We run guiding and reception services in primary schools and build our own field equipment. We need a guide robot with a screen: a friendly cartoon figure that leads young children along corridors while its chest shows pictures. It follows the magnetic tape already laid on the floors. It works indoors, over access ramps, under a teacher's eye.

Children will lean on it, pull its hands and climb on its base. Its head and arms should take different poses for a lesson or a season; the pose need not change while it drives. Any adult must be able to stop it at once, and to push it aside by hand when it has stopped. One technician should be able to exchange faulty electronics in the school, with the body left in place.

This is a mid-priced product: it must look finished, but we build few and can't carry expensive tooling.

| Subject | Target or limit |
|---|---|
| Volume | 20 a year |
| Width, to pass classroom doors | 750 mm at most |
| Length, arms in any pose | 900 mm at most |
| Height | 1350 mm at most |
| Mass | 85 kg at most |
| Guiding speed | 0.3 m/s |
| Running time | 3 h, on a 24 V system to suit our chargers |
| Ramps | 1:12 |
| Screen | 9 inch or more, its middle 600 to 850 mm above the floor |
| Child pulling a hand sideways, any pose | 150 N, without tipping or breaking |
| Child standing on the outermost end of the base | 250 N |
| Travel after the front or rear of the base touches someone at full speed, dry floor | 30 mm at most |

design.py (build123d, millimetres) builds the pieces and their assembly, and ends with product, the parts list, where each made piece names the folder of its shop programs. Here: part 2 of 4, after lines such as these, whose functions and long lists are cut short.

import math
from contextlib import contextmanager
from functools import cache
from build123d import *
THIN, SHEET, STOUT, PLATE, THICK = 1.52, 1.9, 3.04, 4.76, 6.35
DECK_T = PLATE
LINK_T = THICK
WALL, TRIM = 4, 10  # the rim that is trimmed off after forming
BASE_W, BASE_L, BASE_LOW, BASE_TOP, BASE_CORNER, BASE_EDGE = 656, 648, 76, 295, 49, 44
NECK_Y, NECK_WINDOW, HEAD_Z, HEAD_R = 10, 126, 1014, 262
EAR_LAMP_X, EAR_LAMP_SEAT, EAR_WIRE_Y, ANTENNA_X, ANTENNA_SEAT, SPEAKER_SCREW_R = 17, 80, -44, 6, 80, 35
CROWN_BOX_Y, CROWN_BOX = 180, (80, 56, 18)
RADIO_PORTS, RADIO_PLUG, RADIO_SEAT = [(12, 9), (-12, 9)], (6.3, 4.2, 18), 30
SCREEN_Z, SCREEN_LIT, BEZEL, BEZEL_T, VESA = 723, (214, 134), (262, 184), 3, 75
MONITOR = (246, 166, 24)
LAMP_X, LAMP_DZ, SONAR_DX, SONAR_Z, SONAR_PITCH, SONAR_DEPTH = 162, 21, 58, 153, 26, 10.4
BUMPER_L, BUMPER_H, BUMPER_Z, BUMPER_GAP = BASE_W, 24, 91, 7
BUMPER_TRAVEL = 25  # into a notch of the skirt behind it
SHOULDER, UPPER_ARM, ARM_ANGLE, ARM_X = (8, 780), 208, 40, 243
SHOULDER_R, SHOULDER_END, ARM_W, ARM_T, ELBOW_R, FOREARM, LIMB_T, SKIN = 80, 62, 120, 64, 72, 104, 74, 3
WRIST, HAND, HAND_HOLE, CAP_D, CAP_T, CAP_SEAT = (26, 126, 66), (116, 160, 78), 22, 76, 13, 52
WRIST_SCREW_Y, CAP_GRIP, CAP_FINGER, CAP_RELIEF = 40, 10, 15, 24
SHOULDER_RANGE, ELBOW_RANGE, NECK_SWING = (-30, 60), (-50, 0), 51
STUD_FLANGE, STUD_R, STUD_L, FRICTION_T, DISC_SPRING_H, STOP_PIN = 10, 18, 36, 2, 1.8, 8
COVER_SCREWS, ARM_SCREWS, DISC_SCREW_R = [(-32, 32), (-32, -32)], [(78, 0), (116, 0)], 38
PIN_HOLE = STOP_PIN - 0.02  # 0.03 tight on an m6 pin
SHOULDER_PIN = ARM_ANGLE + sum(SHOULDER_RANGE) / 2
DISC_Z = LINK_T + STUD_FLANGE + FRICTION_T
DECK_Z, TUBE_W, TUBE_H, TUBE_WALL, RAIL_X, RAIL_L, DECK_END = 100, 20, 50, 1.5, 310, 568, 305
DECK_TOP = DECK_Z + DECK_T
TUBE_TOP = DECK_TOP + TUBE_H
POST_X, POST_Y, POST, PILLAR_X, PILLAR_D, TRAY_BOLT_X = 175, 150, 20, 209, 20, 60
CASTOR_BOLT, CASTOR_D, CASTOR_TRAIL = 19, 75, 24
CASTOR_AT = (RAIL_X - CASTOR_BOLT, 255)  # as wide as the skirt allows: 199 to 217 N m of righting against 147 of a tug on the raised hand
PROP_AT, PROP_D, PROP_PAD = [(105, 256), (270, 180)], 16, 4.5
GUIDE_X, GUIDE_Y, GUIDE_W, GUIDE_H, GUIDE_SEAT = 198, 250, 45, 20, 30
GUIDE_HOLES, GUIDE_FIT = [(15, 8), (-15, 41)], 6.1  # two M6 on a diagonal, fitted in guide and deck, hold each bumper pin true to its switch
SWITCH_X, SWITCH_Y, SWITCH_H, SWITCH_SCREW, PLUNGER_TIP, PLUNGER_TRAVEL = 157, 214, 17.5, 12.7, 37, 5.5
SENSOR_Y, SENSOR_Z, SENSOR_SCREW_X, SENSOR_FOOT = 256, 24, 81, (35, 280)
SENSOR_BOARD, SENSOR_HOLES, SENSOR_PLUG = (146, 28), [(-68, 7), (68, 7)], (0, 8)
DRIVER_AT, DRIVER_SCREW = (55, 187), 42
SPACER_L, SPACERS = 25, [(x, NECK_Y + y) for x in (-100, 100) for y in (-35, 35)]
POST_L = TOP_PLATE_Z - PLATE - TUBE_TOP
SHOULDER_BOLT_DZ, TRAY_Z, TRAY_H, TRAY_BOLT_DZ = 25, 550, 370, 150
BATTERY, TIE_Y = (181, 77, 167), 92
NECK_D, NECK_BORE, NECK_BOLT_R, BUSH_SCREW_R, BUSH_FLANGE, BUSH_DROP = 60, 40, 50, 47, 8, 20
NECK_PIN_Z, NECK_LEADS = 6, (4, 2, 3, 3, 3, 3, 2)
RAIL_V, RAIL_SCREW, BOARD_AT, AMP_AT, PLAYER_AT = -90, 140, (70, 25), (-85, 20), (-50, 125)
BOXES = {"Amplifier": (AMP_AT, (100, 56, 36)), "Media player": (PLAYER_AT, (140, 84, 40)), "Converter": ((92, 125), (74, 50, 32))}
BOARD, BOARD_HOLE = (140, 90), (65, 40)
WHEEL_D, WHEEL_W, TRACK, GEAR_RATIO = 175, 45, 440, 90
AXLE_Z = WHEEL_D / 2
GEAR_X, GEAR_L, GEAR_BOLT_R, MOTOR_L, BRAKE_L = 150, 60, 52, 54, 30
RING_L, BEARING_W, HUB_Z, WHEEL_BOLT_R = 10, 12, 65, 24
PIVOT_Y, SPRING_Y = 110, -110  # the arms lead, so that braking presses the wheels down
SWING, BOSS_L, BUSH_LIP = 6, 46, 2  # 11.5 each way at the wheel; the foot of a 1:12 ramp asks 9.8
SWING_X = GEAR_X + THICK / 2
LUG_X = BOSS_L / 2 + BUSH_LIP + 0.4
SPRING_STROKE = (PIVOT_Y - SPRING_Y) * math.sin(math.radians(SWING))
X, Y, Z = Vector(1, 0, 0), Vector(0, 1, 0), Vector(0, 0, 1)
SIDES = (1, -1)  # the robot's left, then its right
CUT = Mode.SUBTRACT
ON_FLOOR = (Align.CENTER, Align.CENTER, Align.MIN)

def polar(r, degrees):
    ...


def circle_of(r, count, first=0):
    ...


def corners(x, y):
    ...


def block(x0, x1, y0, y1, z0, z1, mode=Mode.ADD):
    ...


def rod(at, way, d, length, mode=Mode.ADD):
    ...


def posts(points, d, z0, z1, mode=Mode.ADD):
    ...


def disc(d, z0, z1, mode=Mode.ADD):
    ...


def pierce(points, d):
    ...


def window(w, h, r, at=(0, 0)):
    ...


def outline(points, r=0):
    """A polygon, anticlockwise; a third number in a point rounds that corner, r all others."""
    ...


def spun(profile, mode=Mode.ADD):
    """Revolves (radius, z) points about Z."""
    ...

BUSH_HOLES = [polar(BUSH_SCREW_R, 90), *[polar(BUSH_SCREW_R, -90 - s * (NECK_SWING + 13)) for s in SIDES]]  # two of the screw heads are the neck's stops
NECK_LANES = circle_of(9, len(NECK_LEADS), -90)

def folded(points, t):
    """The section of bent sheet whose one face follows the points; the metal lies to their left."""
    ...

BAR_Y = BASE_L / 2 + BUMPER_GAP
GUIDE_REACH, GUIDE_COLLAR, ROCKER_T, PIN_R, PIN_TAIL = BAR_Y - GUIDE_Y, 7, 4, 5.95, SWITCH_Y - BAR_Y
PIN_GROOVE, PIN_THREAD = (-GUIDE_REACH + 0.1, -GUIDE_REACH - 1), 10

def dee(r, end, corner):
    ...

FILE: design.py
def web(a, b, low, outside):
    """A rib from a to b that runs from the level low into a shell's outer skin."""
    a, b = Vector(a), Vector(b)
    with Locations(Plane((a + b) / 2 + Z * low, b - a, Z)):
        Box((b - a).length, SKIN, outside - SKIN + 0.3 - low, align=ON_FLOOR)


def cap_seat():
    disc(CAP_SEAT + 5, LIMB_T - CAP_GRIP, LIMB_T - 1)
    disc(CAP_SEAT, LIMB_T - CAP_GRIP, LIMB_T, CUT)


def make_shoulder_cover():
    with BuildPart() as part:
        extrude(dee(SHOULDER_R, SHOULDER_END, 10), LIMB_T)
        fillet(part.edges().group_by(Axis.Z)[-1], 8)
        extrude(dee(SHOULDER_R - SKIN, SHOULDER_END - SKIN, 7), LIMB_T - SKIN, mode=CUT)
        fillet(part.edges().filter_by_position(Axis.Z, LIMB_T - SKIN - 0.1, LIMB_T - SKIN + 0.1).filter_by(Plane.XY), 5)
        block(SHOULDER_END - 10, SHOULDER_END, -ARM_W / 2 - 0.4, ARM_W / 2 + 0.4, 0, ARM_T + 0.4, CUT)
        posts(COVER_SCREWS, 14, LINK_T, LIMB_T - 1)
        for x, y in COVER_SCREWS:
            web((x, y), Vector(x, y).normalized() * (SHOULDER_R - SKIN + 0.3), LINK_T, LIMB_T)
        posts(COVER_SCREWS, 5, LINK_T, LINK_T + 10, CUT)
        cap_seat()
    return part.part


def make_upper_arm():
    bend = 90 - ARM_ANGLE
    with BuildPart() as part:
        for inset, mode in ((0, Mode.ADD), (SKIN, CUT)):
            with BuildPart(mode=mode):
                half, high = ARM_W / 2 - inset, ARM_T - inset
                extrude(Plane.YZ.offset(SHOULDER_END - 6 + inset) * outline([(-half, 0), (half, 0), (half, high, 7 - inset), (-half, high, 7 - inset)]), UPPER_ARM - SHOULDER_END - 40)
                for s in SIDES:
                    extrude(Pos(UPPER_ARM, 0) * Rot(0, 0, s * bend) * dee(ELBOW_R + 0.8 + inset, FOREARM, 5), LIMB_T, mode=CUT)
        block(0, UPPER_ARM, -28.5, 28.5, 0, LINK_T, CUT)
        posts(ARM_SCREWS, 14, LINK_T, ARM_T - 1)
        for x, _ in ARM_SCREWS:
            web(*[(x, s * (ARM_W / 2 - SKIN + 0.3)) for s in SIDES], LINK_T, ARM_T)
        posts(ARM_SCREWS, 5, LINK_T, LINK_T + 10, CUT)
    return part.part


WRIST_WALL, LID_FROM, LID_SCREWS = 6, 32, [(56, 0), (82, 0)]
WRIST_SCREWS = [(s * WRIST_SCREW_Y, 0) for s in SIDES]


def make_forearm():
    with BuildPart() as part:
        extrude(dee(ELBOW_R, FOREARM, 10), LIMB_T)
        fillet(part.edges().group_by(Axis.Z)[-1], 8)
        extrude(dee(ELBOW_R - SKIN, FOREARM - WRIST_WALL, 7), LIMB_T - SKIN, mode=CUT)
        fillet(part.edges().filter_by_position(Axis.Z, LIMB_T - SKIN - 0.1, LIMB_T - SKIN + 0.1).filter_by(Plane.XY), 5)
        block(-ELBOW_R, -16, -ELBOW_R, ELBOW_R, 0, LINK_T + 1, CUT)
        posts(circle_of(DISC_SCREW_R, 3, 60), 14, DISC_Z + PLATE, LIMB_T - 1)
        rib_y = polar(DISC_SCREW_R, 60)[1]  # a box of ribs ties the posts to the wrist
        for s, x in zip(SIDES, (LID_FROM, -DISC_SCREW_R)):
            web((-math.sqrt((ELBOW_R - 2) ** 2 - rib_y ** 2), s * rib_y), (LID_FROM + SKIN / 2, s * rib_y), DISC_Z + PLATE, LIMB_T)
            web((LID_FROM, s * rib_y), (FOREARM - WRIST_WALL + 1, s * rib_y), LIMB_T / 2 + 9, LIMB_T)  # low enough for a key at the wrist screws
            web((x, -rib_y), (x, rib_y), DISC_Z + PLATE, LIMB_T)
        posts(LID_SCREWS, 12, SKIN, LIMB_T - 1)
        posts(LID_SCREWS, 5, SKIN, SKIN + 11, CUT)
        posts(circle_of(DISC_SCREW_R, 3, 60), 5, DISC_Z + PLATE, DISC_Z + PLATE + 10, CUT)
        cap_seat()
        for y, _ in WRIST_SCREWS:
            rod((FOREARM, y, LIMB_T / 2), -X, 4.5, WRIST_WALL, CUT)
    return part.part


def make_forearm_lid():
    half, end = ELBOW_R - SKIN - 0.5, FOREARM - WRIST_WALL - 0.5
    with BuildPart() as part:
        extrude(outline([(LID_FROM, -half, 2), (end, -half), (end, half), (LID_FROM, half, 2)], 7), SKIN)
        with Locations(*[Plane((x, y, 0), z_dir=-Z) for x, y in LID_SCREWS]):
            CounterSinkHole(2.25, 4.5, SKIN, 90)
    return part.part


def make_wrist_collar():
    length, high, wide = WRIST
    with BuildPart() as part:
        with BuildSketch():
            RectangleRounded(high, wide, 12)
            RectangleRounded(2 * WRIST_SCREW_Y - 16, wide - 12, 6, mode=CUT)
            pierce(WRIST_SCREWS, 4.5)
        extrude(amount=length)
    return part.part


def make_hand():
    length, high, wide = HAND
    mouth = (high / 2, 0, length / 2 + 5)
    with BuildPart() as part:
        Box(high, wide, length, align=ON_FLOOR)
        fillet(part.edges(), 14)
        with BuildPart(Plane.XY.offset(SKIN), mode=CUT) as room:
            Box(high - 2 * SKIN, wide - 2 * SKIN, length - 2 * SKIN, align=ON_FLOOR)
            fillet(room.edges(), 14 - SKIN)
            for x, _ in WRIST_SCREWS:
                block(x - 7, x + 7, -wide, wide, 0, 13 - SKIN, CUT)  # cross bars from wall to wall
        extrude(window(WRIST[1] - 10, wide - 30, 6), SKIN, mode=CUT)
        for x, _ in WRIST_SCREWS:
            block(x - 7, x + 7, 12 - wide / 2, wide / 2 - 12, 0.5, 13)
        posts(WRIST_SCREWS, 13, 0, 1)
        posts(WRIST_SCREWS, 5, 0, 10, CUT)
        rod(Vector(mouth) - X, -X, HAND_HOLE + 2 * SKIN, 62)  # depth of the flag socket
        rod(mouth, -X, HAND_HOLE, 60, CUT)
    return part.part


HAND_PAD = (130, 48, 20)


def make_hand_pad():  # soft, since the hands lead the bumper
    with BuildPart() as part:
        extrude(window(*HAND_PAD[:2], 12), HAND_PAD[2])
        fillet(part.edges().group_by(Axis.Z)[-1], 8)
    return part.part


# Four fingers snap in with about 40 N; their barbs have a 45 degree back, and the rim a chamfer, so the cap can be prised off to set the friction
CAP = [(CAP_SEAT / 2 - 0.8, -CAP_FINGER), (CAP_SEAT / 2 + 0.5, -CAP_GRIP - 1.5), (CAP_SEAT / 2 + 0.5, -CAP_GRIP - 0.75), (CAP_SEAT / 2 - 0.25, -CAP_GRIP), (CAP_SEAT / 2 - 0.25, 0),
       (CAP_D / 2 - 1, 0), (CAP_D / 2, 1), (CAP_D / 2, CAP_T, 3)]
CAP_BORE, CAP_SLOT = CAP_SEAT - 3.5, (9, 5)


def make_joint_cap():
    with BuildPart() as part:
        spun([(0, 3), (CAP_BORE / 2, 3), (CAP_BORE / 2, -CAP_FINGER), *CAP, (0, CAP_T)])
        for size in ((CAP_D, CAP_RELIEF), (CAP_RELIEF, CAP_D)):
            extrude(window(*size, 4), -CAP_FINGER, mode=CUT)
        block(-CAP_D, CAP_D, -CAP_SLOT[0] / 2, CAP_SLOT[0] / 2, CAP_T - CAP_SLOT[1], CAP_T, CUT)
    return part.part


def stop_slot(first, last):
    """The curved slot in which a joint's stop pin runs."""
    with BuildSketch() as sketch:
        with BuildLine(mode=Mode.PRIVATE) as line:
            CenterArc((0, 0), STUD_R, first + 0.8, last - first - 1.6)
        SlotArc(line.edge(), STOP_PIN + 0.6)
    return sketch.sketch


ELBOW_TAPS = [(UPPER_ARM + x, y) for x, y in circle_of(STUD_R, 3, 60)]


def make_arm_link():
    with BuildPart() as part:
        with BuildSketch():
            Circle(54)
            with Locations((UPPER_ARM / 2, 0)):
                SlotCenterToCenter(UPPER_ARM, 56)
            swing = (SHOULDER_RANGE[1] - SHOULDER_RANGE[0]) / 2
            add(stop_slot(-swing, swing), mode=CUT)
            pierce([(0, 0), (UPPER_ARM, 0)], 12.1)
            pierce(ELBOW_TAPS, 5)
        extrude(amount=LINK_T)
        with Locations(*[Plane((x, y, 0), z_dir=-Z) for x, y in COVER_SCREWS + ARM_SCREWS]):
            CounterSinkHole(2.25, 4.5, LINK_T, 90)
    return part.part


def make_elbow_disc():
    with BuildPart() as part:
        with BuildSketch():
            Circle(DISC_SCREW_R + 9)
            add(stop_slot(0, -ELBOW_RANGE[0]), mode=CUT)
            Circle(6.05, mode=CUT)
            pierce(circle_of(DISC_SCREW_R, 3, 60), 4.5)
        extrude(amount=PLATE)
    return part.part


PIVOT_STUD = [(5.5, -3), (6, -2.5), (6, 0), (25, 0), (25, STUD_FLANGE), (6, STUD_FLANGE), (6, STUD_FLANGE + STUD_L - 1.2), (4.8, STUD_FLANGE + STUD_L)]
STUD_SEAT = STUD_FLANGE - 5.3


def make_pivot_stud():  # one stud serves shoulders and elbows
    with BuildPart() as part:
        spun([(0, -3), *PIVOT_STUD, (0, STUD_FLANGE + STUD_L)])
        posts(circle_of(STUD_R, 3, 60), 5.5, 0, STUD_FLANGE, CUT)
        posts(circle_of(STUD_R, 3, 60), 10, STUD_SEAT, STUD_FLANGE, CUT)
        posts([(STUD_R, 0)], PIN_HOLE, 0, STUD_FLANGE, CUT)
    return part.part


def keyed_washer(t):  # the stop pin keeps it from turning
    with BuildPart() as part:
        with BuildSketch():
            Circle(25)
            Circle(6.15, mode=CUT)
            pierce([(STUD_R, 0)], STOP_PIN + 0.3)
        extrude(amount=t)
    return part.part


def make_friction_washer():
    return keyed_washer(FRICTION_T)


def make_pressure_plate():
    return keyed_washer(STOUT)


SHOULDER_FACE = POST_X + POST / 2 + THICK
SHOULDER_SPACER = ARM_X - FRICTION_T - STUD_FLANGE - SHOULDER_FACE


def make_shoulder_spacer():
    with BuildPart() as part:
        disc(50, 0, SHOULDER_SPACER)
        disc(12.1, 0, SHOULDER_SPACER, CUT)
        posts(circle_of(STUD_R, 3, 60), 5.5, 0, SHOULDER_SPACER, CUT)
    return part.part


# ---------------------------------------------------------------- Torso frame
SHOULDER_TAPS = [(SHOULDER[0] + y, z) for y, z in circle_of(STUD_R, 3, -30 - SHOULDER_PIN)]


def make_shoulder_plate():
    with BuildPart() as part:
        with BuildSketch():
            RectangleRounded(2 * POST_Y + POST, 76, 5)
            pierce(corners(POST_Y, SHOULDER_BOLT_DZ), 5.5)
            pierce(SHOULDER_TAPS, 5)
        extrude(amount=THICK)
    return part.part


SLOT = [(10, -9), (10, -3), (8.5, -3), (8.5, -6), (7.5, -6), (5.5, -4), (5.5, 4), (7.5, 6), (8.5, 6), (8.5, 3), (10, 3), (10, 9)]
POST_SECTION = [p for c, s in ((1, 0), (0, 1), (-1, 0), (0, -1)) for p in [(x * c - y * s, x * s + y * c) for x, y in SLOT]]
POST_HOLES = [(X, SHOULDER[1] + s * SHOULDER_BOLT_DZ - TUBE_TOP) for s in SIDES] + [(Y, TRAY_Z + s * TRAY_BOLT_DZ - TUBE_TOP) for s in SIDES]
POST_THREAD = 22


def make_frame_post():
    with BuildPart() as part:
        extrude(outline(POST_SECTION), POST_L)
        disc(6.8, 0, POST_L, CUT)
        disc(8, 0, POST_THREAD, CUT)
        disc(8, POST_L - POST_THREAD, POST_L, CUT)
        for way, z in POST_HOLES:
            rod(Z * z - way * POST, way, 5.5, 2 * POST, CUT)
    return part.part


BUSH_SCREWS = [(x, NECK_Y + y) for x, y in BUSH_HOLES]


def make_top_plate():
    with BuildPart() as part:
        with BuildSketch():
            RectangleRounded(2 * POST_X + 28, 2 * POST_Y + 28, 8)
            with Locations((0, -105), (0, 112)):
                RectangleRounded(270, 56, 15, mode=CUT)
            pierce([(0, NECK_Y)], 72)
            pierce(corners(POST_X, POST_Y), 9)
            pierce(SPACERS, 6.6)
            pierce(BUSH_SCREWS, 8.5)
        extrude(amount=PLATE)
    return part.part


def make_shell_spacer():
    with BuildPart() as part:
        disc(16, 0, SPACER_L)
        disc(6, 0, SPACER_L, CUT)
    return part.part


PILLAR_L, PILLAR_THREAD = BASE_TOP - WALL - TUBE_TOP, 16


def make_cover_pillar():
    with BuildPart() as part:
        disc(PILLAR_D, 0, PILLAR_L)
        for at, way in ((0, Z), (PILLAR_L, -Z)):
            rod(Z * at, way, 6, PILLAR_THREAD, CUT)
            rod(Z * at, way, 5, PILLAR_THREAD + 3, CUT)
    return part.part


PROP_L, PROPS = BASE_TOP - WALL - PROP_PAD - DECK_TOP, [(s * x, y) for x, y in PROP_AT for s in SIDES]


def make_ledge_prop():  # carries a child who steps on the base
    with BuildPart() as part:
        disc(PROP_D, 0, PROP_L)
        disc(6, 0, PILLAR_THREAD, CUT)
        disc(5, 0, PILLAR_THREAD + 3, CUT)
    return part.part


TRAY_W, TRAY_LIP, TRAY_SCREW_X = 310, 16, 146  # it comes out between the rear posts and through the door
STANDOFFS = [(BOARD_AT[0] + x, BOARD_AT[1] + y) for x, y in corners(*BOARD_HOLE)]
UNIT_SCREWS = [(u + s * (size[0] / 2 + 6), v) for (u, v), size in BOXES.values() for s in SIDES]
COMB_V, COMB_H, COMB_L, COMB_W, COMB_PINCH, CLAMP_T = -172, 33.75, 302, 10, 0.25, 6  # 35 of wiring room under the terminals
COMB_SCREWS = [(u, 0) for u in (-145, -76, 0, 76, 145)]
CLINCH_NUTS = UNIT_SCREWS + [(u, COMB_V) for u, _ in COMB_SCREWS]
# Each cable that leaves the tray downward: its x in the robot and its diameter
LANES = {"isolator": (120, 4), "battery minus": (106, 4), "left minus": (99, 4), "right minus": (92, 4), "left power": (50, 4), "right power": (38, 4), "reset": (19, 3),
         "stop": (-8, 4), "key": (-12.5, 4), "front left": (-16.5, 3), "front right": (-20, 3), "left brake": (-26, 3), "right brake": (-29.5, 3), "rear left": (-33, 3), "rear right": (-36.5, 3),
         "release": (-43.5, 5), "meter": (-69, 3), "charger": (-86, 6), "left driver": (-99, 4), "right driver": (-103.5, 4),
         "tape": (-108, 4), "sonar": (-112.5, 4), "start": (-119, 3), "route": (-122.5, 3), "fault": (-126, 3), "run": (-129.5, 3), "green": (-135, 3), "red": (-138.5, 3)}
RAIL_SCREWS = [(s * RAIL_SCREW, RAIL_V) for s in SIDES]
TRAY_SCREWS, TRAY_BAR_TAPS = corners(TRAY_SCREW_X, TRAY_BOLT_DZ), [(s * TRAY_SCREW_X, 0) for s in SIDES]
TRAY_HOLES = [(TRAY_SCREWS, 5.5), (RAIL_SCREWS, 4.5), (STANDOFFS, 4.2), (CLINCH_NUTS, 5.4)]


def make_electronics_tray():
    with BuildPart() as part:
        extrude(Plane.YZ * folded([(-TRAY_H / 2, TRAY_LIP), (-TRAY_H / 2, 0), (TRAY_H / 2, 0), (TRAY_H / 2, TRAY_LIP)], SHEET), TRAY_W / 2, both=True)
        for spots, d in TRAY_HOLES:
            posts(spots, d, 0, SHEET, CUT)
    return part.part


def make_tray_bar():
    with BuildPart() as part:
        with BuildSketch():
            RectangleRounded(2 * POST_X + POST, POST, 3)
            pierce([(s * POST_X, 0) for s in SIDES], 5.5)
            pierce(TRAY_BAR_TAPS, 5)
        extrude(amount=THICK)
    return part.part


def make_cable_comb():
    with BuildPart() as part:
        extrude(window(COMB_L, COMB_W, 3), COMB_H)
        for x, d in LANES.values():
            block(-x - d / 2 - 0.3, -x + d / 2 + 0.3, -COMB_W, COMB_W, COMB_H + COMB_PINCH - d, COMB_H, CUT)
        posts(COMB_SCREWS, 4.5, 0, COMB_H, CUT)
    return part.part


def make_cable_clamp():
    with BuildPart() as part:
        with BuildSketch():
            RectangleRounded(COMB_L, COMB_W + 2, 3)
        extrude(amount=CLAMP_T)
        chamfer(part.edges().group_by(Axis.Z)[0], 1)
        posts(COMB_SCREWS, 4.5, 0, CLAMP_T, CUT)
    return part.part


# ---------------------------------------------------------------- Chassis
CROSS_L = 2 * RAIL_X - TUBE_W
SLEEVE_D, SLEEVE_HOLE, SLEEVE_BORE, SLEEVE_L = 14, 14.5, 8.5, TUBE_H - TUBE_WALL
CROSS_HOLES = [(s * x, d) for s in SIDES for x, d in ((POST_X, 9), (PILLAR_X, 6.6), (TRAY_BOLT_X, 6.6))]
RAIL_HOLES = [(s * CASTOR_AT[1] + k * CASTOR_BOLT, 6.6) for s in SIDES for k in SIDES]


def tube(length, holes):
    with BuildPart() as part:
        extrude(Plane.YZ * window(TUBE_W, TUBE_H, 2), length / 2, both=True)
        extrude(Plane.YZ * window(TUBE_W - 2 * TUBE_WALL, TUBE_H - 2 * TUBE_WALL, 2 - TUBE_WALL), length / 2, both=True, mode=CUT)
        for x, d in holes:
            posts([(x, 0)], d, -TUBE_H, 0, CUT)
            posts([(x, 0)], SLEEVE_HOLE, 0, TUBE_H, CUT)
    return part.part


def make_side_rail():
    return tube(RAIL_L, RAIL_HOLES)


def make_cross_tube():
    return tube(CROSS_L, CROSS_HOLES)


def make_crush_sleeve():  # carries a bolt's preload through the tube
    with BuildPart() as part:
        disc(SLEEVE_D, 0, SLEEVE_L)
        chamfer(part.edges().sort_by(Axis.Z)[0], 0.5)
        disc(SLEEVE_BORE, 0, SLEEVE_L, CUT)
    return part.part


CASTOR_BOLTS, RAIL_BOLTS = ([(s * x, CASTOR_AT[1] + k * CASTOR_BOLT) for s in SIDES for k in SIDES] for x in (CASTOR_AT[0] - CASTOR_BOLT, RAIL_X))
GUIDE_SCREWS = [(s * GUIDE_X + x, GUIDE_Y + y) for s in SIDES for x, y in GUIDE_HOLES]
SWITCH_SCREWS = [(s * SWITCH_X, SWITCH_Y + k * SWITCH_SCREW) for s in SIDES for k in SIDES]
DRIVER_SCREWS = [(s * DRIVER_AT[0] + k * DRIVER_SCREW, DRIVER_AT[1]) for s in SIDES for k in SIDES]
DECK_TAPS = SWITCH_SCREWS + DRIVER_SCREWS + [(s * SENSOR_FOOT[0], SENSOR_FOOT[1]) for s in SIDES]
DECK_GROMMET_Y = 228


def make_deck():
    half = RAIL_X + TUBE_W / 2
    with BuildPart() as part:
        with BuildSketch():
            add(outline([(-half, POST_Y - 14, 2), (half, POST_Y - 14, 2), (half, DECK_END), (-half, DECK_END)], 28))
            for x, d in CROSS_HOLES:
                pierce([(x, POST_Y)], d)
            pierce(CASTOR_BOLTS + RAIL_BOLTS + PROPS, 6.6)
            pierce(GUIDE_SCREWS, GUIDE_FIT)
            pierce(DECK_TAPS, 4)
            pierce([(0, DECK_GROMMET_Y)], 30)
        extrude(amount=DECK_T)
    return part.part


BATTERY_HALF, BATTERY_LIP, BATTERY_TRAY_L = BATTERY[0] / 2 + SHEET + 2.1, 25, 2 * POST_Y + TUBE_W
BATTERY_TRAY_HOLES = corners(TRAY_BOLT_X, POST_Y) + [(0, s * TIE_Y) for s in SIDES]


def make_battery_tray():
    with BuildPart() as part:
        extrude(Plane.XZ * folded([(-BATTERY_HALF, BATTERY_LIP), (-BATTERY_HALF, 0), (BATTERY_HALF, 0), (BATTERY_HALF, BATTERY_LIP)], SHEET), BATTERY_TRAY_L / 2, both=True)
        posts(BATTERY_TRAY_HOLES, 6.6, 0, SHEET, CUT)
    return part.part


RETAINER = (170, 30)


def make_battery_retainer():
    with BuildPart() as part:
        extrude(Plane.YZ * folded([(0, RETAINER[1]), (0, 0), (RETAINER[1], 0)], SHEET), RETAINER[0] / 2, both=True)
        posts([(0, TIE_Y - BATTERY[1])], 7, 0, SHEET, CUT)
    return part.part


def make_battery_bar():
    with BuildPart() as part:
        with BuildSketch():
            RectangleRounded(30, 2 * TIE_Y + 24, 6)
            pierce([(0, s * TIE_Y) for s in SIDES], 6.6)
        extrude(amount=PLATE)
    return part.part


SENSOR_BOX = (2 * SENSOR_SCREW_X + 16, 36, 24)
SENSOR_SCREW_Z, SENSOR_SEAT = 14, 6
SENSOR_WEB, SENSOR_FLANGE = 21, 32  # the bracket ends at the bumper's lower edge
FLAP_W, FLAP_T, FLAP_TOP, FLAP_LOW = SENSOR_BOX[0], 6, DECK_Z - 3, SENSOR_Z - 3
FLAP_BOLTS, FLAP_SCREWS = [(x, DECK_Z - 13) for x in (-70, 0, 70)], [(s * SENSOR_SCREW_X, SENSOR_Z + SENSOR_SCREW_Z) for s in SIDES]


def make_sensor_bracket():
    with BuildPart() as part:
        extrude(Plane.YZ * folded([(SENSOR_FLANGE, 0), (0, 0), (0, -SENSOR_WEB)], SHEET), FLAP_W / 2, both=True)
        posts([(s * SENSOR_FOOT[0], SENSOR_FOOT[1] - SENSOR_Y) for s in SIDES], 4.5, -SHEET, 0, CUT)
        for x, z in FLAP_BOLTS:
            rod((x, 0, z - DECK_Z), Y, 4.5, SHEET, CUT)
    return part.part


def make_sensor_flap():  # 70 Shore A: it pads the tape sensor, folds back with about 20 N before a shoe or toy, and springs home
    with BuildPart() as part:
        with BuildSketch():
            add(window(FLAP_W, FLAP_TOP - FLAP_LOW, 4, (0, (FLAP_TOP + FLAP_LOW) / 2)))
            pierce(FLAP_BOLTS + FLAP_SCREWS, 4.5)
        extrude(amount=FLAP_T)
    return part.part


def make_sensor_housing():
    length, width, height = SENSOR_BOX
    with BuildPart() as part:
        extrude(window(length, width, 3), height)
        extrude(Pos(0, 0, 2) * window(SENSOR_BOARD[0] + 3, SENSOR_BOARD[1] + 2, 1), height, mode=CUT)
        posts(SENSOR_HOLES + [(s * 11, SENSOR_PLUG[1]) for s in SIDES], 7, 1, SENSOR_SEAT + 2)
        posts(SENSOR_HOLES, 2.3, 0, SENSOR_SEAT + 2, CUT)
        for s in SIDES:
            rod((s * SENSOR_SCREW_X, -width / 2, SENSOR_SCREW_Z), Y, 5, 11, CUT)
    return part.part


def make_sensor_board():
    with BuildPart() as part:
        with BuildSketch():
            Rectangle(*SENSOR_BOARD)
            pierce(SENSOR_HOLES, 3.2)
        extrude(amount=1.6)
    return part.part


def make_controller_board():
    with BuildPart() as part:
        with BuildSketch():
            Rectangle(*BOARD)
            pierce(corners(*BOARD_HOLE), 3.2)
        extrude(amount=1.6)
    return part.part


# ---------------------------------------------------------------- Wheel drives
PERCH_FROM, ARM_END, STRUT_WIRE, STRUT_COIL = -66, -92, 1.8, 26


def make_swing_arm():
    with BuildPart() as part:
        with BuildSketch():
            Circle(61)
            add(outline([(PIVOT_Y + 20, -20, 14), (30, -45), (-30, -45), (ARM_END, -28, 5), (ARM_END, -THICK), (-30, -THICK), (30, 45), (PIVOT_Y + 20, 20, 14)]))
            Circle(28.3, mode=CUT)
            pierce(circle_of(GEAR_BOLT_R, 4, 45), 6.6)
            pierce([(PIVOT_Y, 0)], 24.3)
        extrude(amount=THICK)
    return part.part


def make_pivot_boss():
    with BuildPart() as part:
        disc(24, -BOSS_L / 2, BOSS_L / 2)
        disc(16, -BOSS_L / 2, BOSS_L / 2, CUT)
    return part.part


def make_spring_perch():
    with BuildPart() as part:
        with BuildSketch():
            add(outline([(-18, PERCH_FROM - SPRING_Y), (18, PERCH_FROM - SPRING_Y), (18, -18), (-18, -18)], 4))
            SlotCenterToCenter(5, 11, rotation=90, mode=CUT)
        extrude(amount=THICK)
    return part.part


def make_spring_bracket():
    with BuildPart() as part:
        with BuildSketch():
            add(outline([(-24, 18), (18, 18), (18, -20), (9, -26), (9, -POST_Y - 8 - SPRING_Y), (-24, -POST_Y - 8 - SPRING_Y)], 3))
            Circle(4, mode=CUT)
        extrude(amount=THICK)
    return part.part


def make_wheel_spring():  # 137 N on each drive wheel leave 470 N on the castors, which stay down under the rated thrust
    return make_ring(STRUT_COIL - 2 * STRUT_WIRE, STRUT_COIL, 0, TUBE_TOP - AXLE_Z)


def make_pivot_lug():
    tube_face, deck = POST_Y - TUBE_W / 2 - PIVOT_Y, DECK_TOP - AXLE_Z
    with BuildPart() as part:
        with BuildSketch():
            add(outline([(tube_face, deck + 4), (tube_face - 6, deck + 2), (16, -16, 8), (-16, -16, 10), (-16, 16, 10), (tube_face - 12, deck + TUBE_H - 5), (tube_face, deck + TUBE_H - 5)]))
            Circle(6.1, mode=CUT)
        extrude(amount=THICK)
    return part.part


PIVOT_GRIP = 2 * (LUG_X + THICK) + 0.3
PIVOT_PIN = [(9, -4), (9, 0), (5.98, 0), (5.98, PIVOT_GRIP + 4), (5, PIVOT_GRIP + 5)]


def make_pivot_pin():
    with BuildPart() as part:
        spun([(0, -4), *PIVOT_PIN, (0, PIVOT_GRIP + 5)])
        spun([(4.5, PIVOT_GRIP - 0.1), (7, PIVOT_GRIP - 0.1), (7, PIVOT_GRIP + 1.2), (4.5, PIVOT_GRIP + 1.2)], CUT)  # DIN 6799 groove
    return part.part


BEARING_END = 2 * (RING_L + BEARING_W)
JOURNAL_R, SEAT_R, SPACER_PLAY = 25.01 / 2, 47.01 / 2, 0.25  # 25 k5 and 47 H7: the outer rings slide, so no preload is locked in
HOUSING = [(27.5, 0), (28, 0.5), (28, THICK), (60, THICK), (60, THICK + 10), (31, THICK + 10), (31, BEARING_END + 9), (30, BEARING_END + 10)]
HOUSING_BORE = [(24, 0), (SEAT_R, 1), (SEAT_R, BEARING_END), (21.5, BEARING_END), (21, BEARING_END + 1), (21, BEARING_END + 8), (15.5, BEARING_END + 8), (15.5, BEARING_END + 10)]


def make_bearing_housing():  # seats for two 6005 bearings and a 30 x 42 x 7 seal
    with BuildPart() as part:
        spun(HOUSING + HOUSING_BORE[::-1])
        posts(circle_of(GEAR_BOLT_R, 4, 45), 6, THICK, THICK + 10, CUT)
    return part.part


SEAT_RING = (41, 46.94)


def make_outer_spacer():  # as long as the inner spacer
    return make_ring(*SEAT_RING, 0, RING_L)


def make_end_spacer():  # between gearhead and bearing; it leaves the pair its end play
    return make_ring(*SEAT_RING, SPACER_PLAY, RING_L)


def make_inner_spacer():
    with BuildPart() as part:
        disc(30, 0, RING_L)
        disc(25.1, 0, RING_L, CUT)
    return part.part


AXLE = [(12, 5), (JOURNAL_R, 6), (JOURNAL_R, BEARING_END), (14.5, BEARING_END), (15, BEARING_END + 1), (15, HUB_Z - 9), (32, HUB_Z - 9), (32, HUB_Z), (15, HUB_Z), (15, HUB_Z + 2), (14.5, HUB_Z + 2.5)]


def make_wheel_axle():
    with BuildPart() as part:
        spun([(7.5, AXLE[0][1]), *AXLE, (7.5, AXLE[-1][1])])
        spun([(11.95, RING_L - 1.3), (13, RING_L - 1.3), (13, RING_L), (11.95, RING_L)], CUT)  # DIN 471 groove
        block(0, 9.8, -2.5, 2.5, 0, HUB_Z + 5, CUT)  # DIN 6885 keyway
        posts(circle_of(WHEEL_BOLT_R, 4, 45), 6, HUB_Z - 9, HUB_Z, CUT)
    return part.part


# ---------------------------------------------------------------- Standard parts
HEADS = {"ISO4762": {3: (5.5, 3, 2.5), 4: (7, 4, 3), 5: (8.5, 5, 4), 6: (10, 6, 5), 8: (13, 8, 6)},
         "ISO7380": {4: (7.6, 2.2, 2.5), 5: (9.5, 2.75, 3), 6: (10.5, 3.3, 4), 8: (14, 4.4, 5)}, "ISO10642": {4: (8.96, 0, 2.5)}}
NUTS = {4: (7, 3.2, 5), 5: (8, 4.7, 6.2), 6: (10, 5.2, 7), 8: (13, 6.8, 9.2), 12: (18, 10.8, 14.4)}


def hexagon(across, z0, z1, mode=Mode.ADD):
    extrude(Pos(0, 0, z0) * outline(circle_of(across / math.sqrt(3), 6)), z1 - z0, mode=mode)


def make_screw(standard, d, length):
    head, high, key = HEADS[standard][d]
    r = head / 2
    crown = {"ISO4762": [(d / 2, 0), (r, 0), (r, 0.9 * high), (0.9 * r, high)], "ISO7380": [(d / 2, 0), (r, 0), (r, high, 0.85 * high)], "ISO10642": [(d / 2, d / 2 - r), (r, 0)]}[standard]
    with BuildPart() as part:
        spun([(0, -length), (d / 2 - 0.4, -length), (d / 2, 0.4 - length), *crown, (0, high)])
        hexagon(key, high - 0.45 * d, high, CUT)
    return part.part


def make_tapping_screw():
    with BuildPart() as part:
        spun([(0, -9.5), (0.3, -9.5), (1.45, -7.2), (1.45, 0), (2.75, 0), (2.75, 2.4, 1.2), (0, 2.4)])
        block(-1.4, 1.4, -0.3, 0.3, 1.1, 3, CUT)
        block(-0.3, 0.3, -1.4, 1.4, 1.1, 3, CUT)
    return part.part


def make_nut(d, locking=True):
    across, high, over_ring = NUTS[d]
    with BuildPart() as part:
        hexagon(across, 0, high)
        if locking:
            disc(0.9 * across, high, over_ring)
        disc(d, 0, over_ring, CUT)
    return part.part


def make_ring(bore, outside, z0, z1):
    with BuildPart() as part:
        disc(outside, z0, z1)
        disc(bore, z0, z1, CUT)
    return part.part


def make_pin(d, z0, z1):
    with BuildPart() as part:
        disc(d, z0, z1)
        chamfer(part.edges().filter_by(GeomType.CIRCLE), 0.2)
    return part.part


def make_clip(groove_d, outside, t, mouth):
    with BuildPart() as part:
        add(make_ring(groove_d, outside, 0, t))
        block(0, outside, -mouth / 2, mouth / 2, 0, t, CUT)
    return part.part


def make_disc_spring():
    with BuildPart() as part:
        spun([(12.5, 0), (12.5, 1.5), (6.9, DISC_SPRING_H), (6.1, DISC_SPRING_H), (6.1, DISC_SPRING_H - 1.5), (11.7, 0)])
    return part.part


def make_pivot_bush():
    with BuildPart() as part:
        spun([(6.02, -14), (7.6, -14), (8.01, -13), (8.01, 0), (11, 0), (11, BUSH_LIP), (6.02, BUSH_LIP)])
    return part.part

def make_grommet():
    with BuildPart() as part:
        spun([(12, -2), (17, -2), (17, 0), (15, 0), (15, DECK_T), (17, DECK_T), (17, DECK_T + 2), (12, DECK_T + 2)])
    return part.part


def make_neck_grommet():
    with BuildPart() as part:
        disc(NECK_BORE + 0.5, 0, 12)
        for at, d in zip(NECK_LANES, NECK_LEADS):
            posts([at], d, 0, 12, CUT)
    return part.part


def make_clinch_nut():
    with BuildPart() as part:
        spun([(2, -0.9), (2.7, -0.9), (2.7, 0), (3.95, 0), (3.95, 2), (2, 2)])
    return part.part


def make_cable_duct():
    with BuildPart() as part:
        block(0, 25, -95, 95, 0, 40)
        block(1.2, 23.8, -95, 95, 1.2, 38.8, CUT)
    return part.part


# ---------------------------------------------------------------- Bought units
MOTOR_END = -GEAR_L - MOTOR_L


def make_gearhead():
    with BuildPart() as part:
        extrude(window(90, 90, 8), -GEAR_L)
        disc(40.95, 0, 3)
        disc(15.1, -GEAR_L, 3, CUT)
        disc(62, -25, -9, CUT)
        posts(circle_of(GEAR_BOLT_R, 4, 45), 6.6, -GEAR_L, 0, CUT)
    return part.part


def make_gearhead_shaft():
    with BuildPart() as part:
        spun([(0, -12), (5.05, -12), (5.05, -24.9), (30, -24.9), (30, -9.1), (7.49, -9.1), (7.49, 37), (6.5, 38), (0, 38)])
        block(4.5, 8, -2.5, 2.5, 10, 35, CUT)
    return part.part


def make_shaft_key():
    with BuildPart() as part:
        block(0, 5, -2.49, 2.49, 0, 25)
    return part.part


def make_motor_stator():
    with BuildPart() as part:
        spun([(5.05, 0), (43, 0), (43, -MOTOR_L, 3), (5.05, -MOTOR_L), (5.05, 9 - MOTOR_L), (22.5, 9 - MOTOR_L), (22.5, -9), (5.05, -9)])
        block(40, 50, -10, 10, -38, -18)  # socket for phases and Hall sensors
    return part.part


def make_motor_rotor():
    with BuildPart() as part:
        disc(10, 4 - MOTOR_L - BRAKE_L, GEAR_L - 12.5)
        disc(44, 9.1 - MOTOR_L, -9.1)
    return part.part


def make_motor_brake():
    with BuildPart() as part:
        spun([(5.1, 0), (36, 0), (36, -6), (33, -6), (33, -10), (36, -10), (36, -BRAKE_L, 2), (5.1, -BRAKE_L)])
        block(33, 42, -6, 6, -25, -13)
        block(-70, -33, -4, 4, -20, -17)  # hand release
    return part.part


WHEEL_MID, WHEEL_WEB = TRACK / 2 - GEAR_X - HUB_Z, 8


def make_wheel_rim():
    a, b = WHEEL_MID - WHEEL_W / 2, WHEEL_MID + WHEEL_W / 2
    with BuildPart() as part:
        spun([(15.03, 0), (64, 0, 5), (66, a), (72, a), (72, b), (66, b), (64, WHEEL_WEB, 5), (15.03, WHEEL_WEB)])
        posts(circle_of(WHEEL_BOLT_R, 4, 45), 6.6, 0, WHEEL_WEB, CUT)
        posts(circle_of(46, 6), 20, 0, WHEEL_WEB, CUT)
    return part.part


def make_tyre():
    a, b = WHEEL_MID - WHEEL_W / 2, WHEEL_MID + WHEEL_W / 2
    with BuildPart() as part:
        spun([(72, a), (AXLE_Z, a, 9), (AXLE_Z, b, 9), (72, b)])
    return part.part


CASTOR_AXLE = CASTOR_D / 2 - DECK_Z


def make_castor_plate():
    with BuildPart() as part:
        extrude(window(56, 56, 7), -3)
        spun([(0, -3), (20, -3), (20, -9), (5, -9), (5, -12.2), (9, -12.2), (9, -15), (0, -15)])
        posts(corners(CASTOR_BOLT, CASTOR_BOLT), 6.6, -3, 0, CUT)
    return part.part


def make_castor_fork():
    with BuildPart() as part:
        extrude(Plane.YZ * outline([(-18, -10), (18, -10), (CASTOR_TRAIL + 14, CASTOR_AXLE - 10, 8), (CASTOR_TRAIL - 8, CASTOR_AXLE - 10, 8)]), 13.5, both=True)
        block(-11.2, 11.2, -50, 50, -90, 0, CUT)
        spun([(5.05, -9.1), (21, -9.1), (21, -12.1), (5.05, -12.1)])
        rod((-13.9, CASTOR_TRAIL, CASTOR_AXLE), X, 8, 27.8)
    return part.part


def make_castor_wheel():
    with BuildPart() as part:
        spun([(4.05, -11), (CASTOR_D / 2, -11, 7), (CASTOR_D / 2, 11, 7), (4.05, 11)])
    return part.part


POLE = (75, 25, 10)
POLES, POLE_TOP = [(s * POLE[0], -POLE[1]) for s in SIDES], BATTERY[2] + POLE[2]
FUSE_OUTLET, FUSE_TOP, FUSE_TAB = 36, 12, 3


def make_battery():
    with BuildPart() as part:
        extrude(window(*BATTERY[:2], 4), BATTERY[2])
        posts(POLES, 13, BATTERY[2], POLE_TOP)
        posts(POLES, 5, POLE_TOP - 9, POLE_TOP, CUT)
    return part.part


def make_main_fuse():  # it shrouds the plus pole, and its screw lies in a well
    with BuildPart() as part:
        extrude(Pos(0, 0, 1 - POLE[2]) * window(20, FUSE_OUTLET + 20, 4, (0, FUSE_OUTLET / 2)), FUSE_TOP + POLE[2] - 1)
        disc(13.5, -POLE[2], 0, CUT)
        disc(5.5, 0, FUSE_TAB, CUT)
        disc(10, FUSE_TAB, FUSE_TOP, CUT)
        block(-4, 4, 9, FUSE_OUTLET - 6, FUSE_TOP, FUSE_TOP + 6)  # blade fuse
    return part.part


BARREL_AT, BARREL_D, BARREL_TOP = [(0, 10)], 6.5, 16  # of a pole's cable lug


def make_pole_lug():
    with BuildPart() as part:
        disc(12, 0, 1)
        block(-3, 3, 0, BARREL_AT[0][1], 0, 1)
        posts(BARREL_AT, BARREL_D, 0, BARREL_TOP)
        posts(BARREL_AT, 4, 5, BARREL_TOP, CUT)
        disc(5.3, 0, 1, CUT)
    return part.part


def make_pole_boot():  # it grips the lug's barrel, and covers pole, lug and screw
    with BuildPart() as part:
        for width, top, mode in ((18, 11, Mode.ADD), (14, 9, CUT)):
            with BuildSketch(Plane.XY.offset(-POLE[2])):
                SlotCenterPoint((0, BARREL_AT[0][1] / 2), BARREL_AT[0], width)
            extrude(amount=POLE[2] + top, mode=mode)
        posts(BARREL_AT, 10, 10, BARREL_TOP + 4)
        posts(BARREL_AT, BARREL_D - 0.3, 0, BARREL_TOP, CUT)
        posts(BARREL_AT, 4, 0, BARREL_TOP + 4, CUT)
    return part.part


def make_motor_driver():
    with BuildPart() as part:
        extrude(window(96, 44, 3), 3)
        block(-35, 35, -22, 22, 3, 22)
        with Locations((0, 0, 22)), GridLocations(8, 0, 9, 1):
            Box(2, 18, 8, align=ON_FLOOR)
        for s in SIDES:
            block(-32, 32, s * 11, s * 21, 22, 32)  # plug-in terminals
        posts([(s * DRIVER_SCREW, 0) for s in SIDES], 4.5, 0, 3, CUT)
    return part.part


def make_bumper_switch():
    level = BUMPER_Z - DECK_Z
    with BuildPart() as part:
        block(-24.5, 24.5, -9, 15, -SWITCH_H, 0)
        rod((0, 15, level), Y, 12, 14)
        rod((0, 10, level), Y, 7.2, 20, CUT)
        posts([(s * SWITCH_SCREW, 0) for s in SIDES], 4.3, -18, 0, CUT)
    return part.part


def make_switch_plunger():
    with BuildPart() as part:
        disc(7, -20, -3.5)
        with Locations((0, 0, -3.5)):
            Sphere(3.5)
    return part.part


def make_sonar_pad():
    with BuildPart() as part:
        block(-4, 4, -9, 9, 0, SONAR_DEPTH - WALL)
    return part.part


def make_sonar():
    with BuildPart() as part:
        block(-22.5, 22.5, -10, 10, -1.6, 0)
        block(-5, 5, -8, -2, -8, -1.6)
        posts([(s * SONAR_PITCH / 2, 0) for s in SIDES], 16.2, 0, 12)
        posts([(s * SONAR_PITCH / 2, 0) for s in SIDES], 12.5, 7, 12, CUT)
    return part.part


BARREL = 32


def panel_unit(d, head):
    """A lamp or switch for a round panel hole: its threaded barrel below z = 0 and its head above."""
    spun([(0, -BARREL), (d / 2 - 2, -BARREL), (d / 2 - 2, -16), (d / 2, -16), (d / 2, 0), *head])


def make_lamp(d):
    with BuildPart() as part:
        panel_unit(d, [(0.64 * d, 0), (0.64 * d, 3), (0.58 * d, 3), (0.58 * d, 0.6 * d, 0.3 * d), (0, 0.6 * d)])
    return part.part


def make_flat_lamp():  # its lens stays behind the bumper's stroke
    with BuildPart() as part:
        panel_unit(22, [(13, 0), (13, 1), (11.5, 1.5), (10.5, 2.5), (0, 2.5)])
    return part.part


def make_stop_button(d, mushroom):
    with BuildPart() as part:
        panel_unit(d, [(d / 2 + 3, 0), (d / 2 + 3, 8), (d / 2 - 1, 8), (d / 2 - 1, d - 3), (mushroom / 2, d - 3), (mushroom / 2, d + 9, 6), (0, d + 9)])
    return part.part


def make_route_selector():
    with BuildPart() as part:
        panel_unit(22, [(14.5, 0), (14.5, 8, 2), (0, 8)])
        extrude(window(7, 25, 3), 21)
    return part.part


def make_key_switch():
    with BuildPart() as part:
        panel_unit(22, [(14.5, 0), (14.5, 9, 2), (7, 9), (7, 12), (0, 12)])
        block(-1, 1, -4.5, 4.5, 2, 12, CUT)
    return part.part


ISOLATOR_DEPTH = 70


def make_isolator_block():
    with BuildPart() as part:
        extrude(Pos(0, 0, -18) * window(44, 44, 4), 18 - ISOLATOR_DEPTH)
        disc(18, -BARREL, 0, CUT)
    return part.part


def make_voltmeter():
    with BuildPart() as part:
        panel_unit(16, [(0, 0)])
        extrude(window(26, 18, 2), 3)
    return part.part


def make_start_button():
    with BuildPart() as part:
        panel_unit(22, [(0, 0)])
        extrude(window(37, 30, 3), 6)
        extrude(Pos(0, 0, 2) * window(21, 19, 2), 4, mode=CUT)
    return part.part


def make_start_lens():
    with BuildPart() as part:
        extrude(window(21, 19, 2), 6)
    return part.part


def make_charge_socket():
    with BuildPart() as part:
        panel_unit(22, [(15, 0), (15, 3, 1), (8, 3), (8, -10), (0, -10)])
        posts(circle_of(4, 3), 2.4, -10, 0)
    return part.part


def make_stop_guard():
    with BuildPart() as part:
        spun([(11.2, 0), (36, 0), (35, 36), (32, 36), (32, 2), (11.2, 2)])
        extrude(Plane.YZ * outline([(-22, 40), (-15, 12, 5), (15, 12, 5), (22, 40)]), 40, both=True, mode=CUT)
    return part.part


def make_monitor():
    with BuildPart() as part:
        extrude(window(*MONITOR[:2], 5), MONITOR[2])
        chamfer(part.edges().group_by(Axis.Z)[-1], 2)
        posts(corners(VESA / 2, VESA / 2), 4, MONITOR[2] - 9, MONITOR[2], CUT)
        block(-30, 30, -76, -62, MONITOR[2], MONITOR[2] + 5)  # HDMI and supply sockets
    return part.part


def make_display():
    with BuildPart() as part:
        extrude(window(SCREEN_LIT[0] + 3, SCREEN_LIT[1] + 3, 3.5), WALL - 0.5)
    return part.part


def make_din_rail():  # EN 60715 TH35-7.5
    half = [(13.5, 0), (13.5, 6.5), (17.5, 6.5), (17.5, 7.5), (12.5, 7.5), (12.5, 1)]
    with BuildPart() as part:
        extrude(Plane.YZ * outline(half + [(-y, z) for y, z in half[::-1]]), RAIL_SCREW + 10, both=True)
        posts([(s * RAIL_SCREW, 0) for s in SIDES], 4.5, 0, 1, CUT)
    return part.part


MODULE_HALF, TERMINAL_H = 42, 32


def make_rail_module(width, depth):
    half = [(17.6, 7.5), (17.6, 6.5), (16.8, 6.5), (17.6, 3), (MODULE_HALF, 3), (MODULE_HALF, 45), (23, 45), (23, depth)]
    with BuildPart() as part:
        extrude(Plane.YZ * outline(half + [(-y, z) for y, z in half[::-1]]), width / 2, both=True)
        with Locations((0, 0, 45)), GridLocations(9, 66, int(width / 9), 2):
            Hole(2.5, 6)
    return part.part


def make_electronics_box(width, height, depth):
    with BuildPart() as part:
        extrude(window(width, height, 6), depth)
        with Locations((0, 0, depth)), GridLocations(8, 0, int(width / 8) - 2, 1):
            Box(4, height - 16, 6, mode=CUT)
        for s in SIDES:
            block(12 - width / 2, width / 2 - 12, s * height / 2, s * (height / 2 + 3), depth - 16, depth - 4)  # sockets
        extrude(window(width + 24, height - 14, 4), 3)
        posts([(s * (width / 2 + 6), 0) for s in SIDES], 4.5, 0, 3, CUT)
    return part.part


def make_loudspeaker():
    with BuildPart() as part:
        spun([(0, -32), (20, -32), (20, -16), (28, -6), (28, 0), (39, 0), (39, 2), (27, 2), (9, -7), (0, -4)])
        posts(circle_of(SPEAKER_SCREW_R, 4, 45), 3.3, 0, 2, CUT)
    return part.part


def make_ear_lamp():
    with BuildPart() as part:
        spun([(0, -16), (4, -16), (4, 0), (5.5, 0), (5.5, 12), (4.5, 12), (4.5, 26, 4), (0, 26)])
    return part.part


def make_camera():
    with BuildPart() as part:
        extrude(window(38, 38, 3), 1.6)
        disc(14, -22, 0)
        block(-6, 6, -3, 3, 1.6, 7)
        posts(corners(14, 14), 3.2, 0, 2, CUT)
    return part.part


def make_radio():
    with BuildPart() as part:
        extrude(window(50, 40, 3), -11)
        for y, z in RADIO_PORTS:
            port = (y, z + SKIN - CROWN_BOX[2])
            extrude(Plane.YZ * window(9, 7, 0.5, port), RADIO_SEAT + 5.5)
            extrude(Plane.YZ.offset(RADIO_SEAT) * window(*RADIO_PLUG[:2], 0.5, port), 6, mode=CUT)
    return part.part


def make_radio_plug():
    with BuildPart() as part:
        extrude(Plane.YZ * window(*RADIO_PLUG[:2], 0.5), RADIO_PLUG[2])
    return part.part


# ---------------------------------------------------------------- Where each copy goes, in the order of assembly
# Machine screws without a lock nut carry a nylon locking patch (DIN 267-28); ABS is glued to ABS with solvent cement
places, bodies, joins, order, joints, stops, springs, couples, followers = {}, {"chassis": []}, [], [], [], [], [], [], []
benches = [order]
HERE = Location()
SIDE_NAME = {1: "left", -1: "right"}


def frame(at, z_dir, x_dir=None):
    return Plane(origin=at, x_dir=x_dir, z_dir=z_dir).location


def out(place):
    return Plane(place).z_dir


def put(name, spots, way=Z, travel=60, body="chassis", join=None, together=False, path=None):
    """Places copies of a piece as one step, or with the step before; join is (other copy, kind). Gives their names."""
    names = []
    for spot in spots if isinstance(spots, list) else [spots]:
        places.setdefault(name, []).append(spot)
        names.append(f"{name}-{len(places[name])}")
    bodies.setdefault(body, []).extend(names)
    joins.extend([copy, *join] for copy in names if join)
    if together:
        benches[-1][-1]["put"] += names
    else:
        benches[-1].append({"put": list(names), **({} if not benches[-1] else {"path": path} if path else {"from": way, "travel": travel})})
    return names if isinstance(spots, list) else names[0]


@contextmanager
def group(name, way=Z, travel=100, path=None):
    """What is put inside this block is built on a bench first."""
    benches.append([])
    yield
    steps = benches.pop()
    benches[-1] += [{"group": name, "steps": steps}, {"put": [f"@{name}"], **({"path": path} if path else {"from": way, "travel": travel})}]


def fasten(name, place, spots, z, body="chassis", under=False, join=None, path=None):
    """Screws, nuts, washers or inserts that bear on the level z of a place, from above or from under it."""
    length = name.rpartition("x")[2]
    return put(name, [place * Pos(x, y, z) * Rot(180 * under, 0, 0) for x, y in spots], out(place) * (-1 if under else 1), 5 + (int(length) if length.isdigit() else 20), body, join, path=path)


def hinge(name, on, moves, at, axis, **more):
    joints.append({"name": name, "type": "hinge", "on": on, "moves": moves, "at": at, "axis": axis, **more})


ENDS = {"rear": HERE, "front": Rot(0, 0, 180)}


def across(x, y, z):
    return frame((x, y, z), X, Y)


def fit_chassis():
    level = DECK_TOP + TUBE_H / 2
    cross = put("Cross tube", [end * Pos(0, POST_Y, level) for end in ENDS.values()])
    for s in SIDES:  # MIG fillet welds
        rail = put("Side rail", Location((s * RAIL_X, 0, level), (0, 0, 90)), X * s)
        joins.extend([rail, other, "weld"] for other in (*cross, "Deck-1", "Deck-2"))
        put("Pivot lug", [across(s * SWING_X + x, PIVOT_Y, AXLE_Z) for x in (LUG_X, -LUG_X - THICK)], -Y, join=(cross[0], "weld"))
        put("Spring bracket", Location((s * SWING_X, SPRING_Y, TUBE_TOP + THICK * (s < 0)), (0, 180 * (s < 0), 0)), join=(cross[1], "weld"))
    for end, other in zip(ENDS.values(), cross):
        put("Deck", end * Pos(0, 0, DECK_Z), -Z, join=(other, "weld"))
    for (name, end), deck in zip(ENDS.items(), ("Deck-1", "Deck-2")):
        put("Crush sleeve", [end * Pos(*at, TUBE_TOP - SLEEVE_L) for at in [(x, POST_Y) for x, _ in CROSS_HOLES] + RAIL_BOLTS])
        put("Grommet", end * Pos(0, DECK_GROMMET_Y, DECK_Z), join=(deck, "snap"))
        for s in SIDES:
            at, castor = Pos(s * CASTOR_AT[0], CASTOR_AT[1] * (1 if name == "rear" else -1), DECK_Z), f"{name} {SIDE_NAME[s]} castor"
            axle = at * across(0, CASTOR_TRAIL, CASTOR_AXLE)
            put("Castor plate", at, -Z)
            put("Castor fork", at, body=f"{castor} fork", together=True)
            put("Castor wheel", axle, body=castor, together=True)
            hinge(f"{castor} swivel", "chassis", f"{castor} fork", at.position, Z)
            hinge(castor, f"{castor} fork", castor, axle.position, X)
        fasten("Cap screw M6x16", end, CASTOR_BOLTS, DECK_Z - 3, under=True)
        fasten("Lock nut M6", end, CASTOR_BOLTS, DECK_TOP)
        fasten("Cap screw M6x70", end, RAIL_BOLTS, DECK_Z - 3, under=True)
        fasten("Washer M6", end, RAIL_BOLTS, TUBE_TOP)
        fasten("Lock nut M6", end, RAIL_BOLTS, TUBE_TOP + 1.6)


def fit_drive(s):
    side, way = SIDE_NAME[s], X * s
    swing, wheel, rotor = f"{side} swing", f"{side} wheel", f"{side} rotor"
    axis, pivot, strut = frame((s * GEAR_X, 0, AXLE_Z), way, Y), frame((s * SWING_X, PIVOT_Y, AXLE_Z), way, Z), Pos(s * SWING_X, SPRING_Y, 0)
    bump = put("Bump stop", strut * Pos(0, 0, TUBE_TOP), -Z, 110)
    spring = put("Wheel spring", strut * Pos(0, 0, AXLE_Z), -Z, 110)
    with group(f"{side} drive", -Z, 160):
        arm = put("Swing arm", across(s * SWING_X - THICK / 2, 0, AXLE_Z), body=swing)
        boss = put("Pivot boss", pivot, way, body=swing, join=(arm, "weld"))
        perch = put("Spring perch", strut * Pos(0, 0, AXLE_Z - THICK), body=swing, join=(arm, "weld"))
        for k in SIDES:
            fasten("Pivot bush", pivot, [(0, 0)], k * BOSS_L / 2, swing, k < 0, (boss, "press"))
        with group(f"{side} hub", way, 30):
            housing = put("Bearing housing", axis, body=swing)
            put("Shaft seal", axis * Pos(0, 0, BEARING_END + 1), -way, body=swing, join=(housing, "press"))
            for z in (BEARING_END - BEARING_W, RING_L):
                put("Bearing outer ring", axis * Pos(0, 0, z), -way, body=swing)
                put("Bearing inner ring", axis * Pos(0, 0, z), body=wheel, together=True, join=(f"Wheel axle-{1 + (s < 0)}", "press"))
                if z > RING_L:
                    put("Outer spacer", axis * Pos(0, 0, z - RING_L), -way, body=swing)
                    put("Inner spacer", axis * Pos(0, 0, z - RING_L), -way, body=wheel)
            put("End spacer", axis, -way, body=swing)
            put("Wheel axle", axis, way, body=wheel)
            put("Axle circlip", axis * Pos(0, 0, RING_L - 1.2), -way, body=wheel)
        put("Gearhead", axis, -way, body=swing)
        shaft = put("Gearhead shaft", axis, body=wheel, together=True)
        put("Shaft key", axis * Pos(4.5, 0, 10), body=wheel, together=True)
        put("Motor stator", axis * Pos(0, 0, -GEAR_L), body=swing, together=True)
        armature = put("Motor rotor", axis * Pos(0, 0, -GEAR_L), body=rotor, together=True)
        put("Motor brake", axis * Pos(0, 0, MOTOR_END), body=swing, together=True)
        fasten("Cap screw M6x75", axis, circle_of(GEAR_BOLT_R, 4, 45), -GEAR_L, swing, True)
        put("Wheel rim", axis * Pos(0, 0, HUB_Z), way, body=wheel)
        put("Tyre", axis * Pos(0, 0, HUB_Z), body=wheel, together=True)
        fasten("Cap screw M6x16", axis, circle_of(WHEEL_BOLT_R, 4, 45), HUB_Z + WHEEL_WEB, wheel)
    put("Pivot pin", pivot * Pos(0, 0, -LUG_X - THICK), -way, 75)
    put("Pivot clip", pivot * Pos(0, 0, PIVOT_GRIP - LUG_X - THICK), -Z, 30)
    low = AXLE_Z - THICK - SPRING_STROKE
    with group(f"{side} spring rod", -Z, 130):
        guide, = fasten("Cap screw M8x120", strut, [(0, 0)], low - 5.6, under=True, join=(bump, "press"))
        fasten("Washer M8", strut, [(0, 0)], low - 5.6, path=[Z * 125])
        droop, = fasten("Droop stop", strut, [(0, 0)], low - 4, join=(guide, "press"), path=[Z * 125])
    fasten("Lock nut M8", strut, [(0, 0)], TUBE_TOP + THICK)
    # Sprung, not driven: the floor sets it
    hinge(swing, "chassis", swing, pivot.position, -X, range=[-SWING, SWING])
    hinge(wheel, swing, wheel, axis.position, X)
    hinge(rotor, swing, rotor, axis.position - way * (GEAR_L + MOTOR_L / 2), X)
    couples.append({"follows": rotor, "drive": wheel, "ratio": GEAR_RATIO, "between": [armature, shaft], "unit": True})
    stops.extend([{"joint": swing, "at": SWING, "between": [perch, bump]}, {"joint": swing, "at": -SWING, "between": [perch, droop]}])
    springs.append({"copy": spring, "from": [swing, strut.position + Z * AXLE_Z], "to": ["chassis", strut.position + Z * TUBE_TOP]})


def fit_bumper(name, end):
    body, bar = f"{name} bumper", end * frame((0, BAR_Y, BUMPER_Z), Y, X)
    way, pins = out(bar), [bar * Pos(s * GUIDE_X, 0, 0) for s in SIDES]
    seat, ends = GUIDE_SEAT - GUIDE_REACH, [(s * GUIDE_X, 0) for s in SIDES]
    with group(body, -Z, 80):
        pushers = put("Bumper pin", pins, body=body)
        put("Rocker washer", [pin * Pos(0, 0, -ROCKER_T) for pin in pins], way, 20, body)
        strip = put("Bumper bar", bar, way, 20, body)
        fasten("Wide washer M5", bar, ends, THICK, body)
        fasten("Button screw M5x10", bar, ends, THICK + 1.2, body)
        put("Bumper rubber", end * Pos(0, BAR_Y, BUMPER_Z), way, body=body, join=(strip, "glue"))
        coils = put("Bumper spring", [pin * Pos(0, 0, seat) for pin in pins], -way, 120)
        guides = put("Bumper guide", [pin * Pos(0, 0, -GUIDE_REACH) for pin in pins], -way, 100)
        clips = put("Bumper clip", [pin * Pos(0, 0, PIN_GROOVE[1]) * Rot(0, 0, -90) for pin in pins], -Z, 20, body)
    fasten("Washer M6", end, GUIDE_SCREWS, DECK_Z - GUIDE_H, under=True)
    fasten("Cap screw M6x35", end, GUIDE_SCREWS, DECK_Z - GUIDE_H - 1.6, under=True)
    fasten("Lock nut M6", end, GUIDE_SCREWS, DECK_TOP)
    for k, (s, pusher) in enumerate(zip(SIDES, pushers), 1):
        switch = end * Location((s * SWITCH_X, SWITCH_Y, DECK_Z), -90 * s)
        put("Bumper switch", switch, -Z)
        tip, slide = switch * frame((0, PLUNGER_TIP, BUMPER_Z - DECK_Z), Y), f"{name} plunger {k}"
        plunger = put("Switch plunger", tip, body=slide, together=True)
        joints.append({"name": slide, "type": "slide", "on": "chassis", "moves": slide, "at": tip.position, "axis": -out(tip), "range": [0, PLUNGER_TRAVEL]})
        followers.append({"joint": slide, "between": [plunger, pusher], "toward": -1})
    fasten("Washer M4", end, SWITCH_SCREWS, DECK_Z - SWITCH_H, under=True)
    fasten("Cap screw M4x22", end, SWITCH_SCREWS, DECK_Z - SWITCH_H - 0.8, under=True)
    joints.append({"name": body, "type": "slide", "on": "chassis", "moves": body, "at": bar.position, "axis": -way, "range": [0, BUMPER_TRAVEL]})
    stops.extend([{"joint": body, "at": 0, "between": [clips[0], guides[0]]}, {"joint": body, "at": BUMPER_TRAVEL, "between": [pushers[0], guides[0]]}])
    springs.extend({"copy": coil, "from": ["chassis", pin.position + way * seat], "to": [body, pin.position - way * GUIDE_COLLAR]} for coil, pin in zip(coils, pins))


SENSOR = Pos(0, FLAP_T + SENSOR_BOX[1] / 2 - SENSOR_Y, SENSOR_Z)
BATTERY_Z, POLE_Y = TUBE_TOP + SHEET, BATTERY[1] / 2 + POLE[1]
PLUS_POLE, *LINK_POLES, MINUS_POLE = (end * Pos(s * POLE[0], -POLE_Y, BATTERY_Z + POLE_TOP) for end in ENDS.values() for s in SIDES)
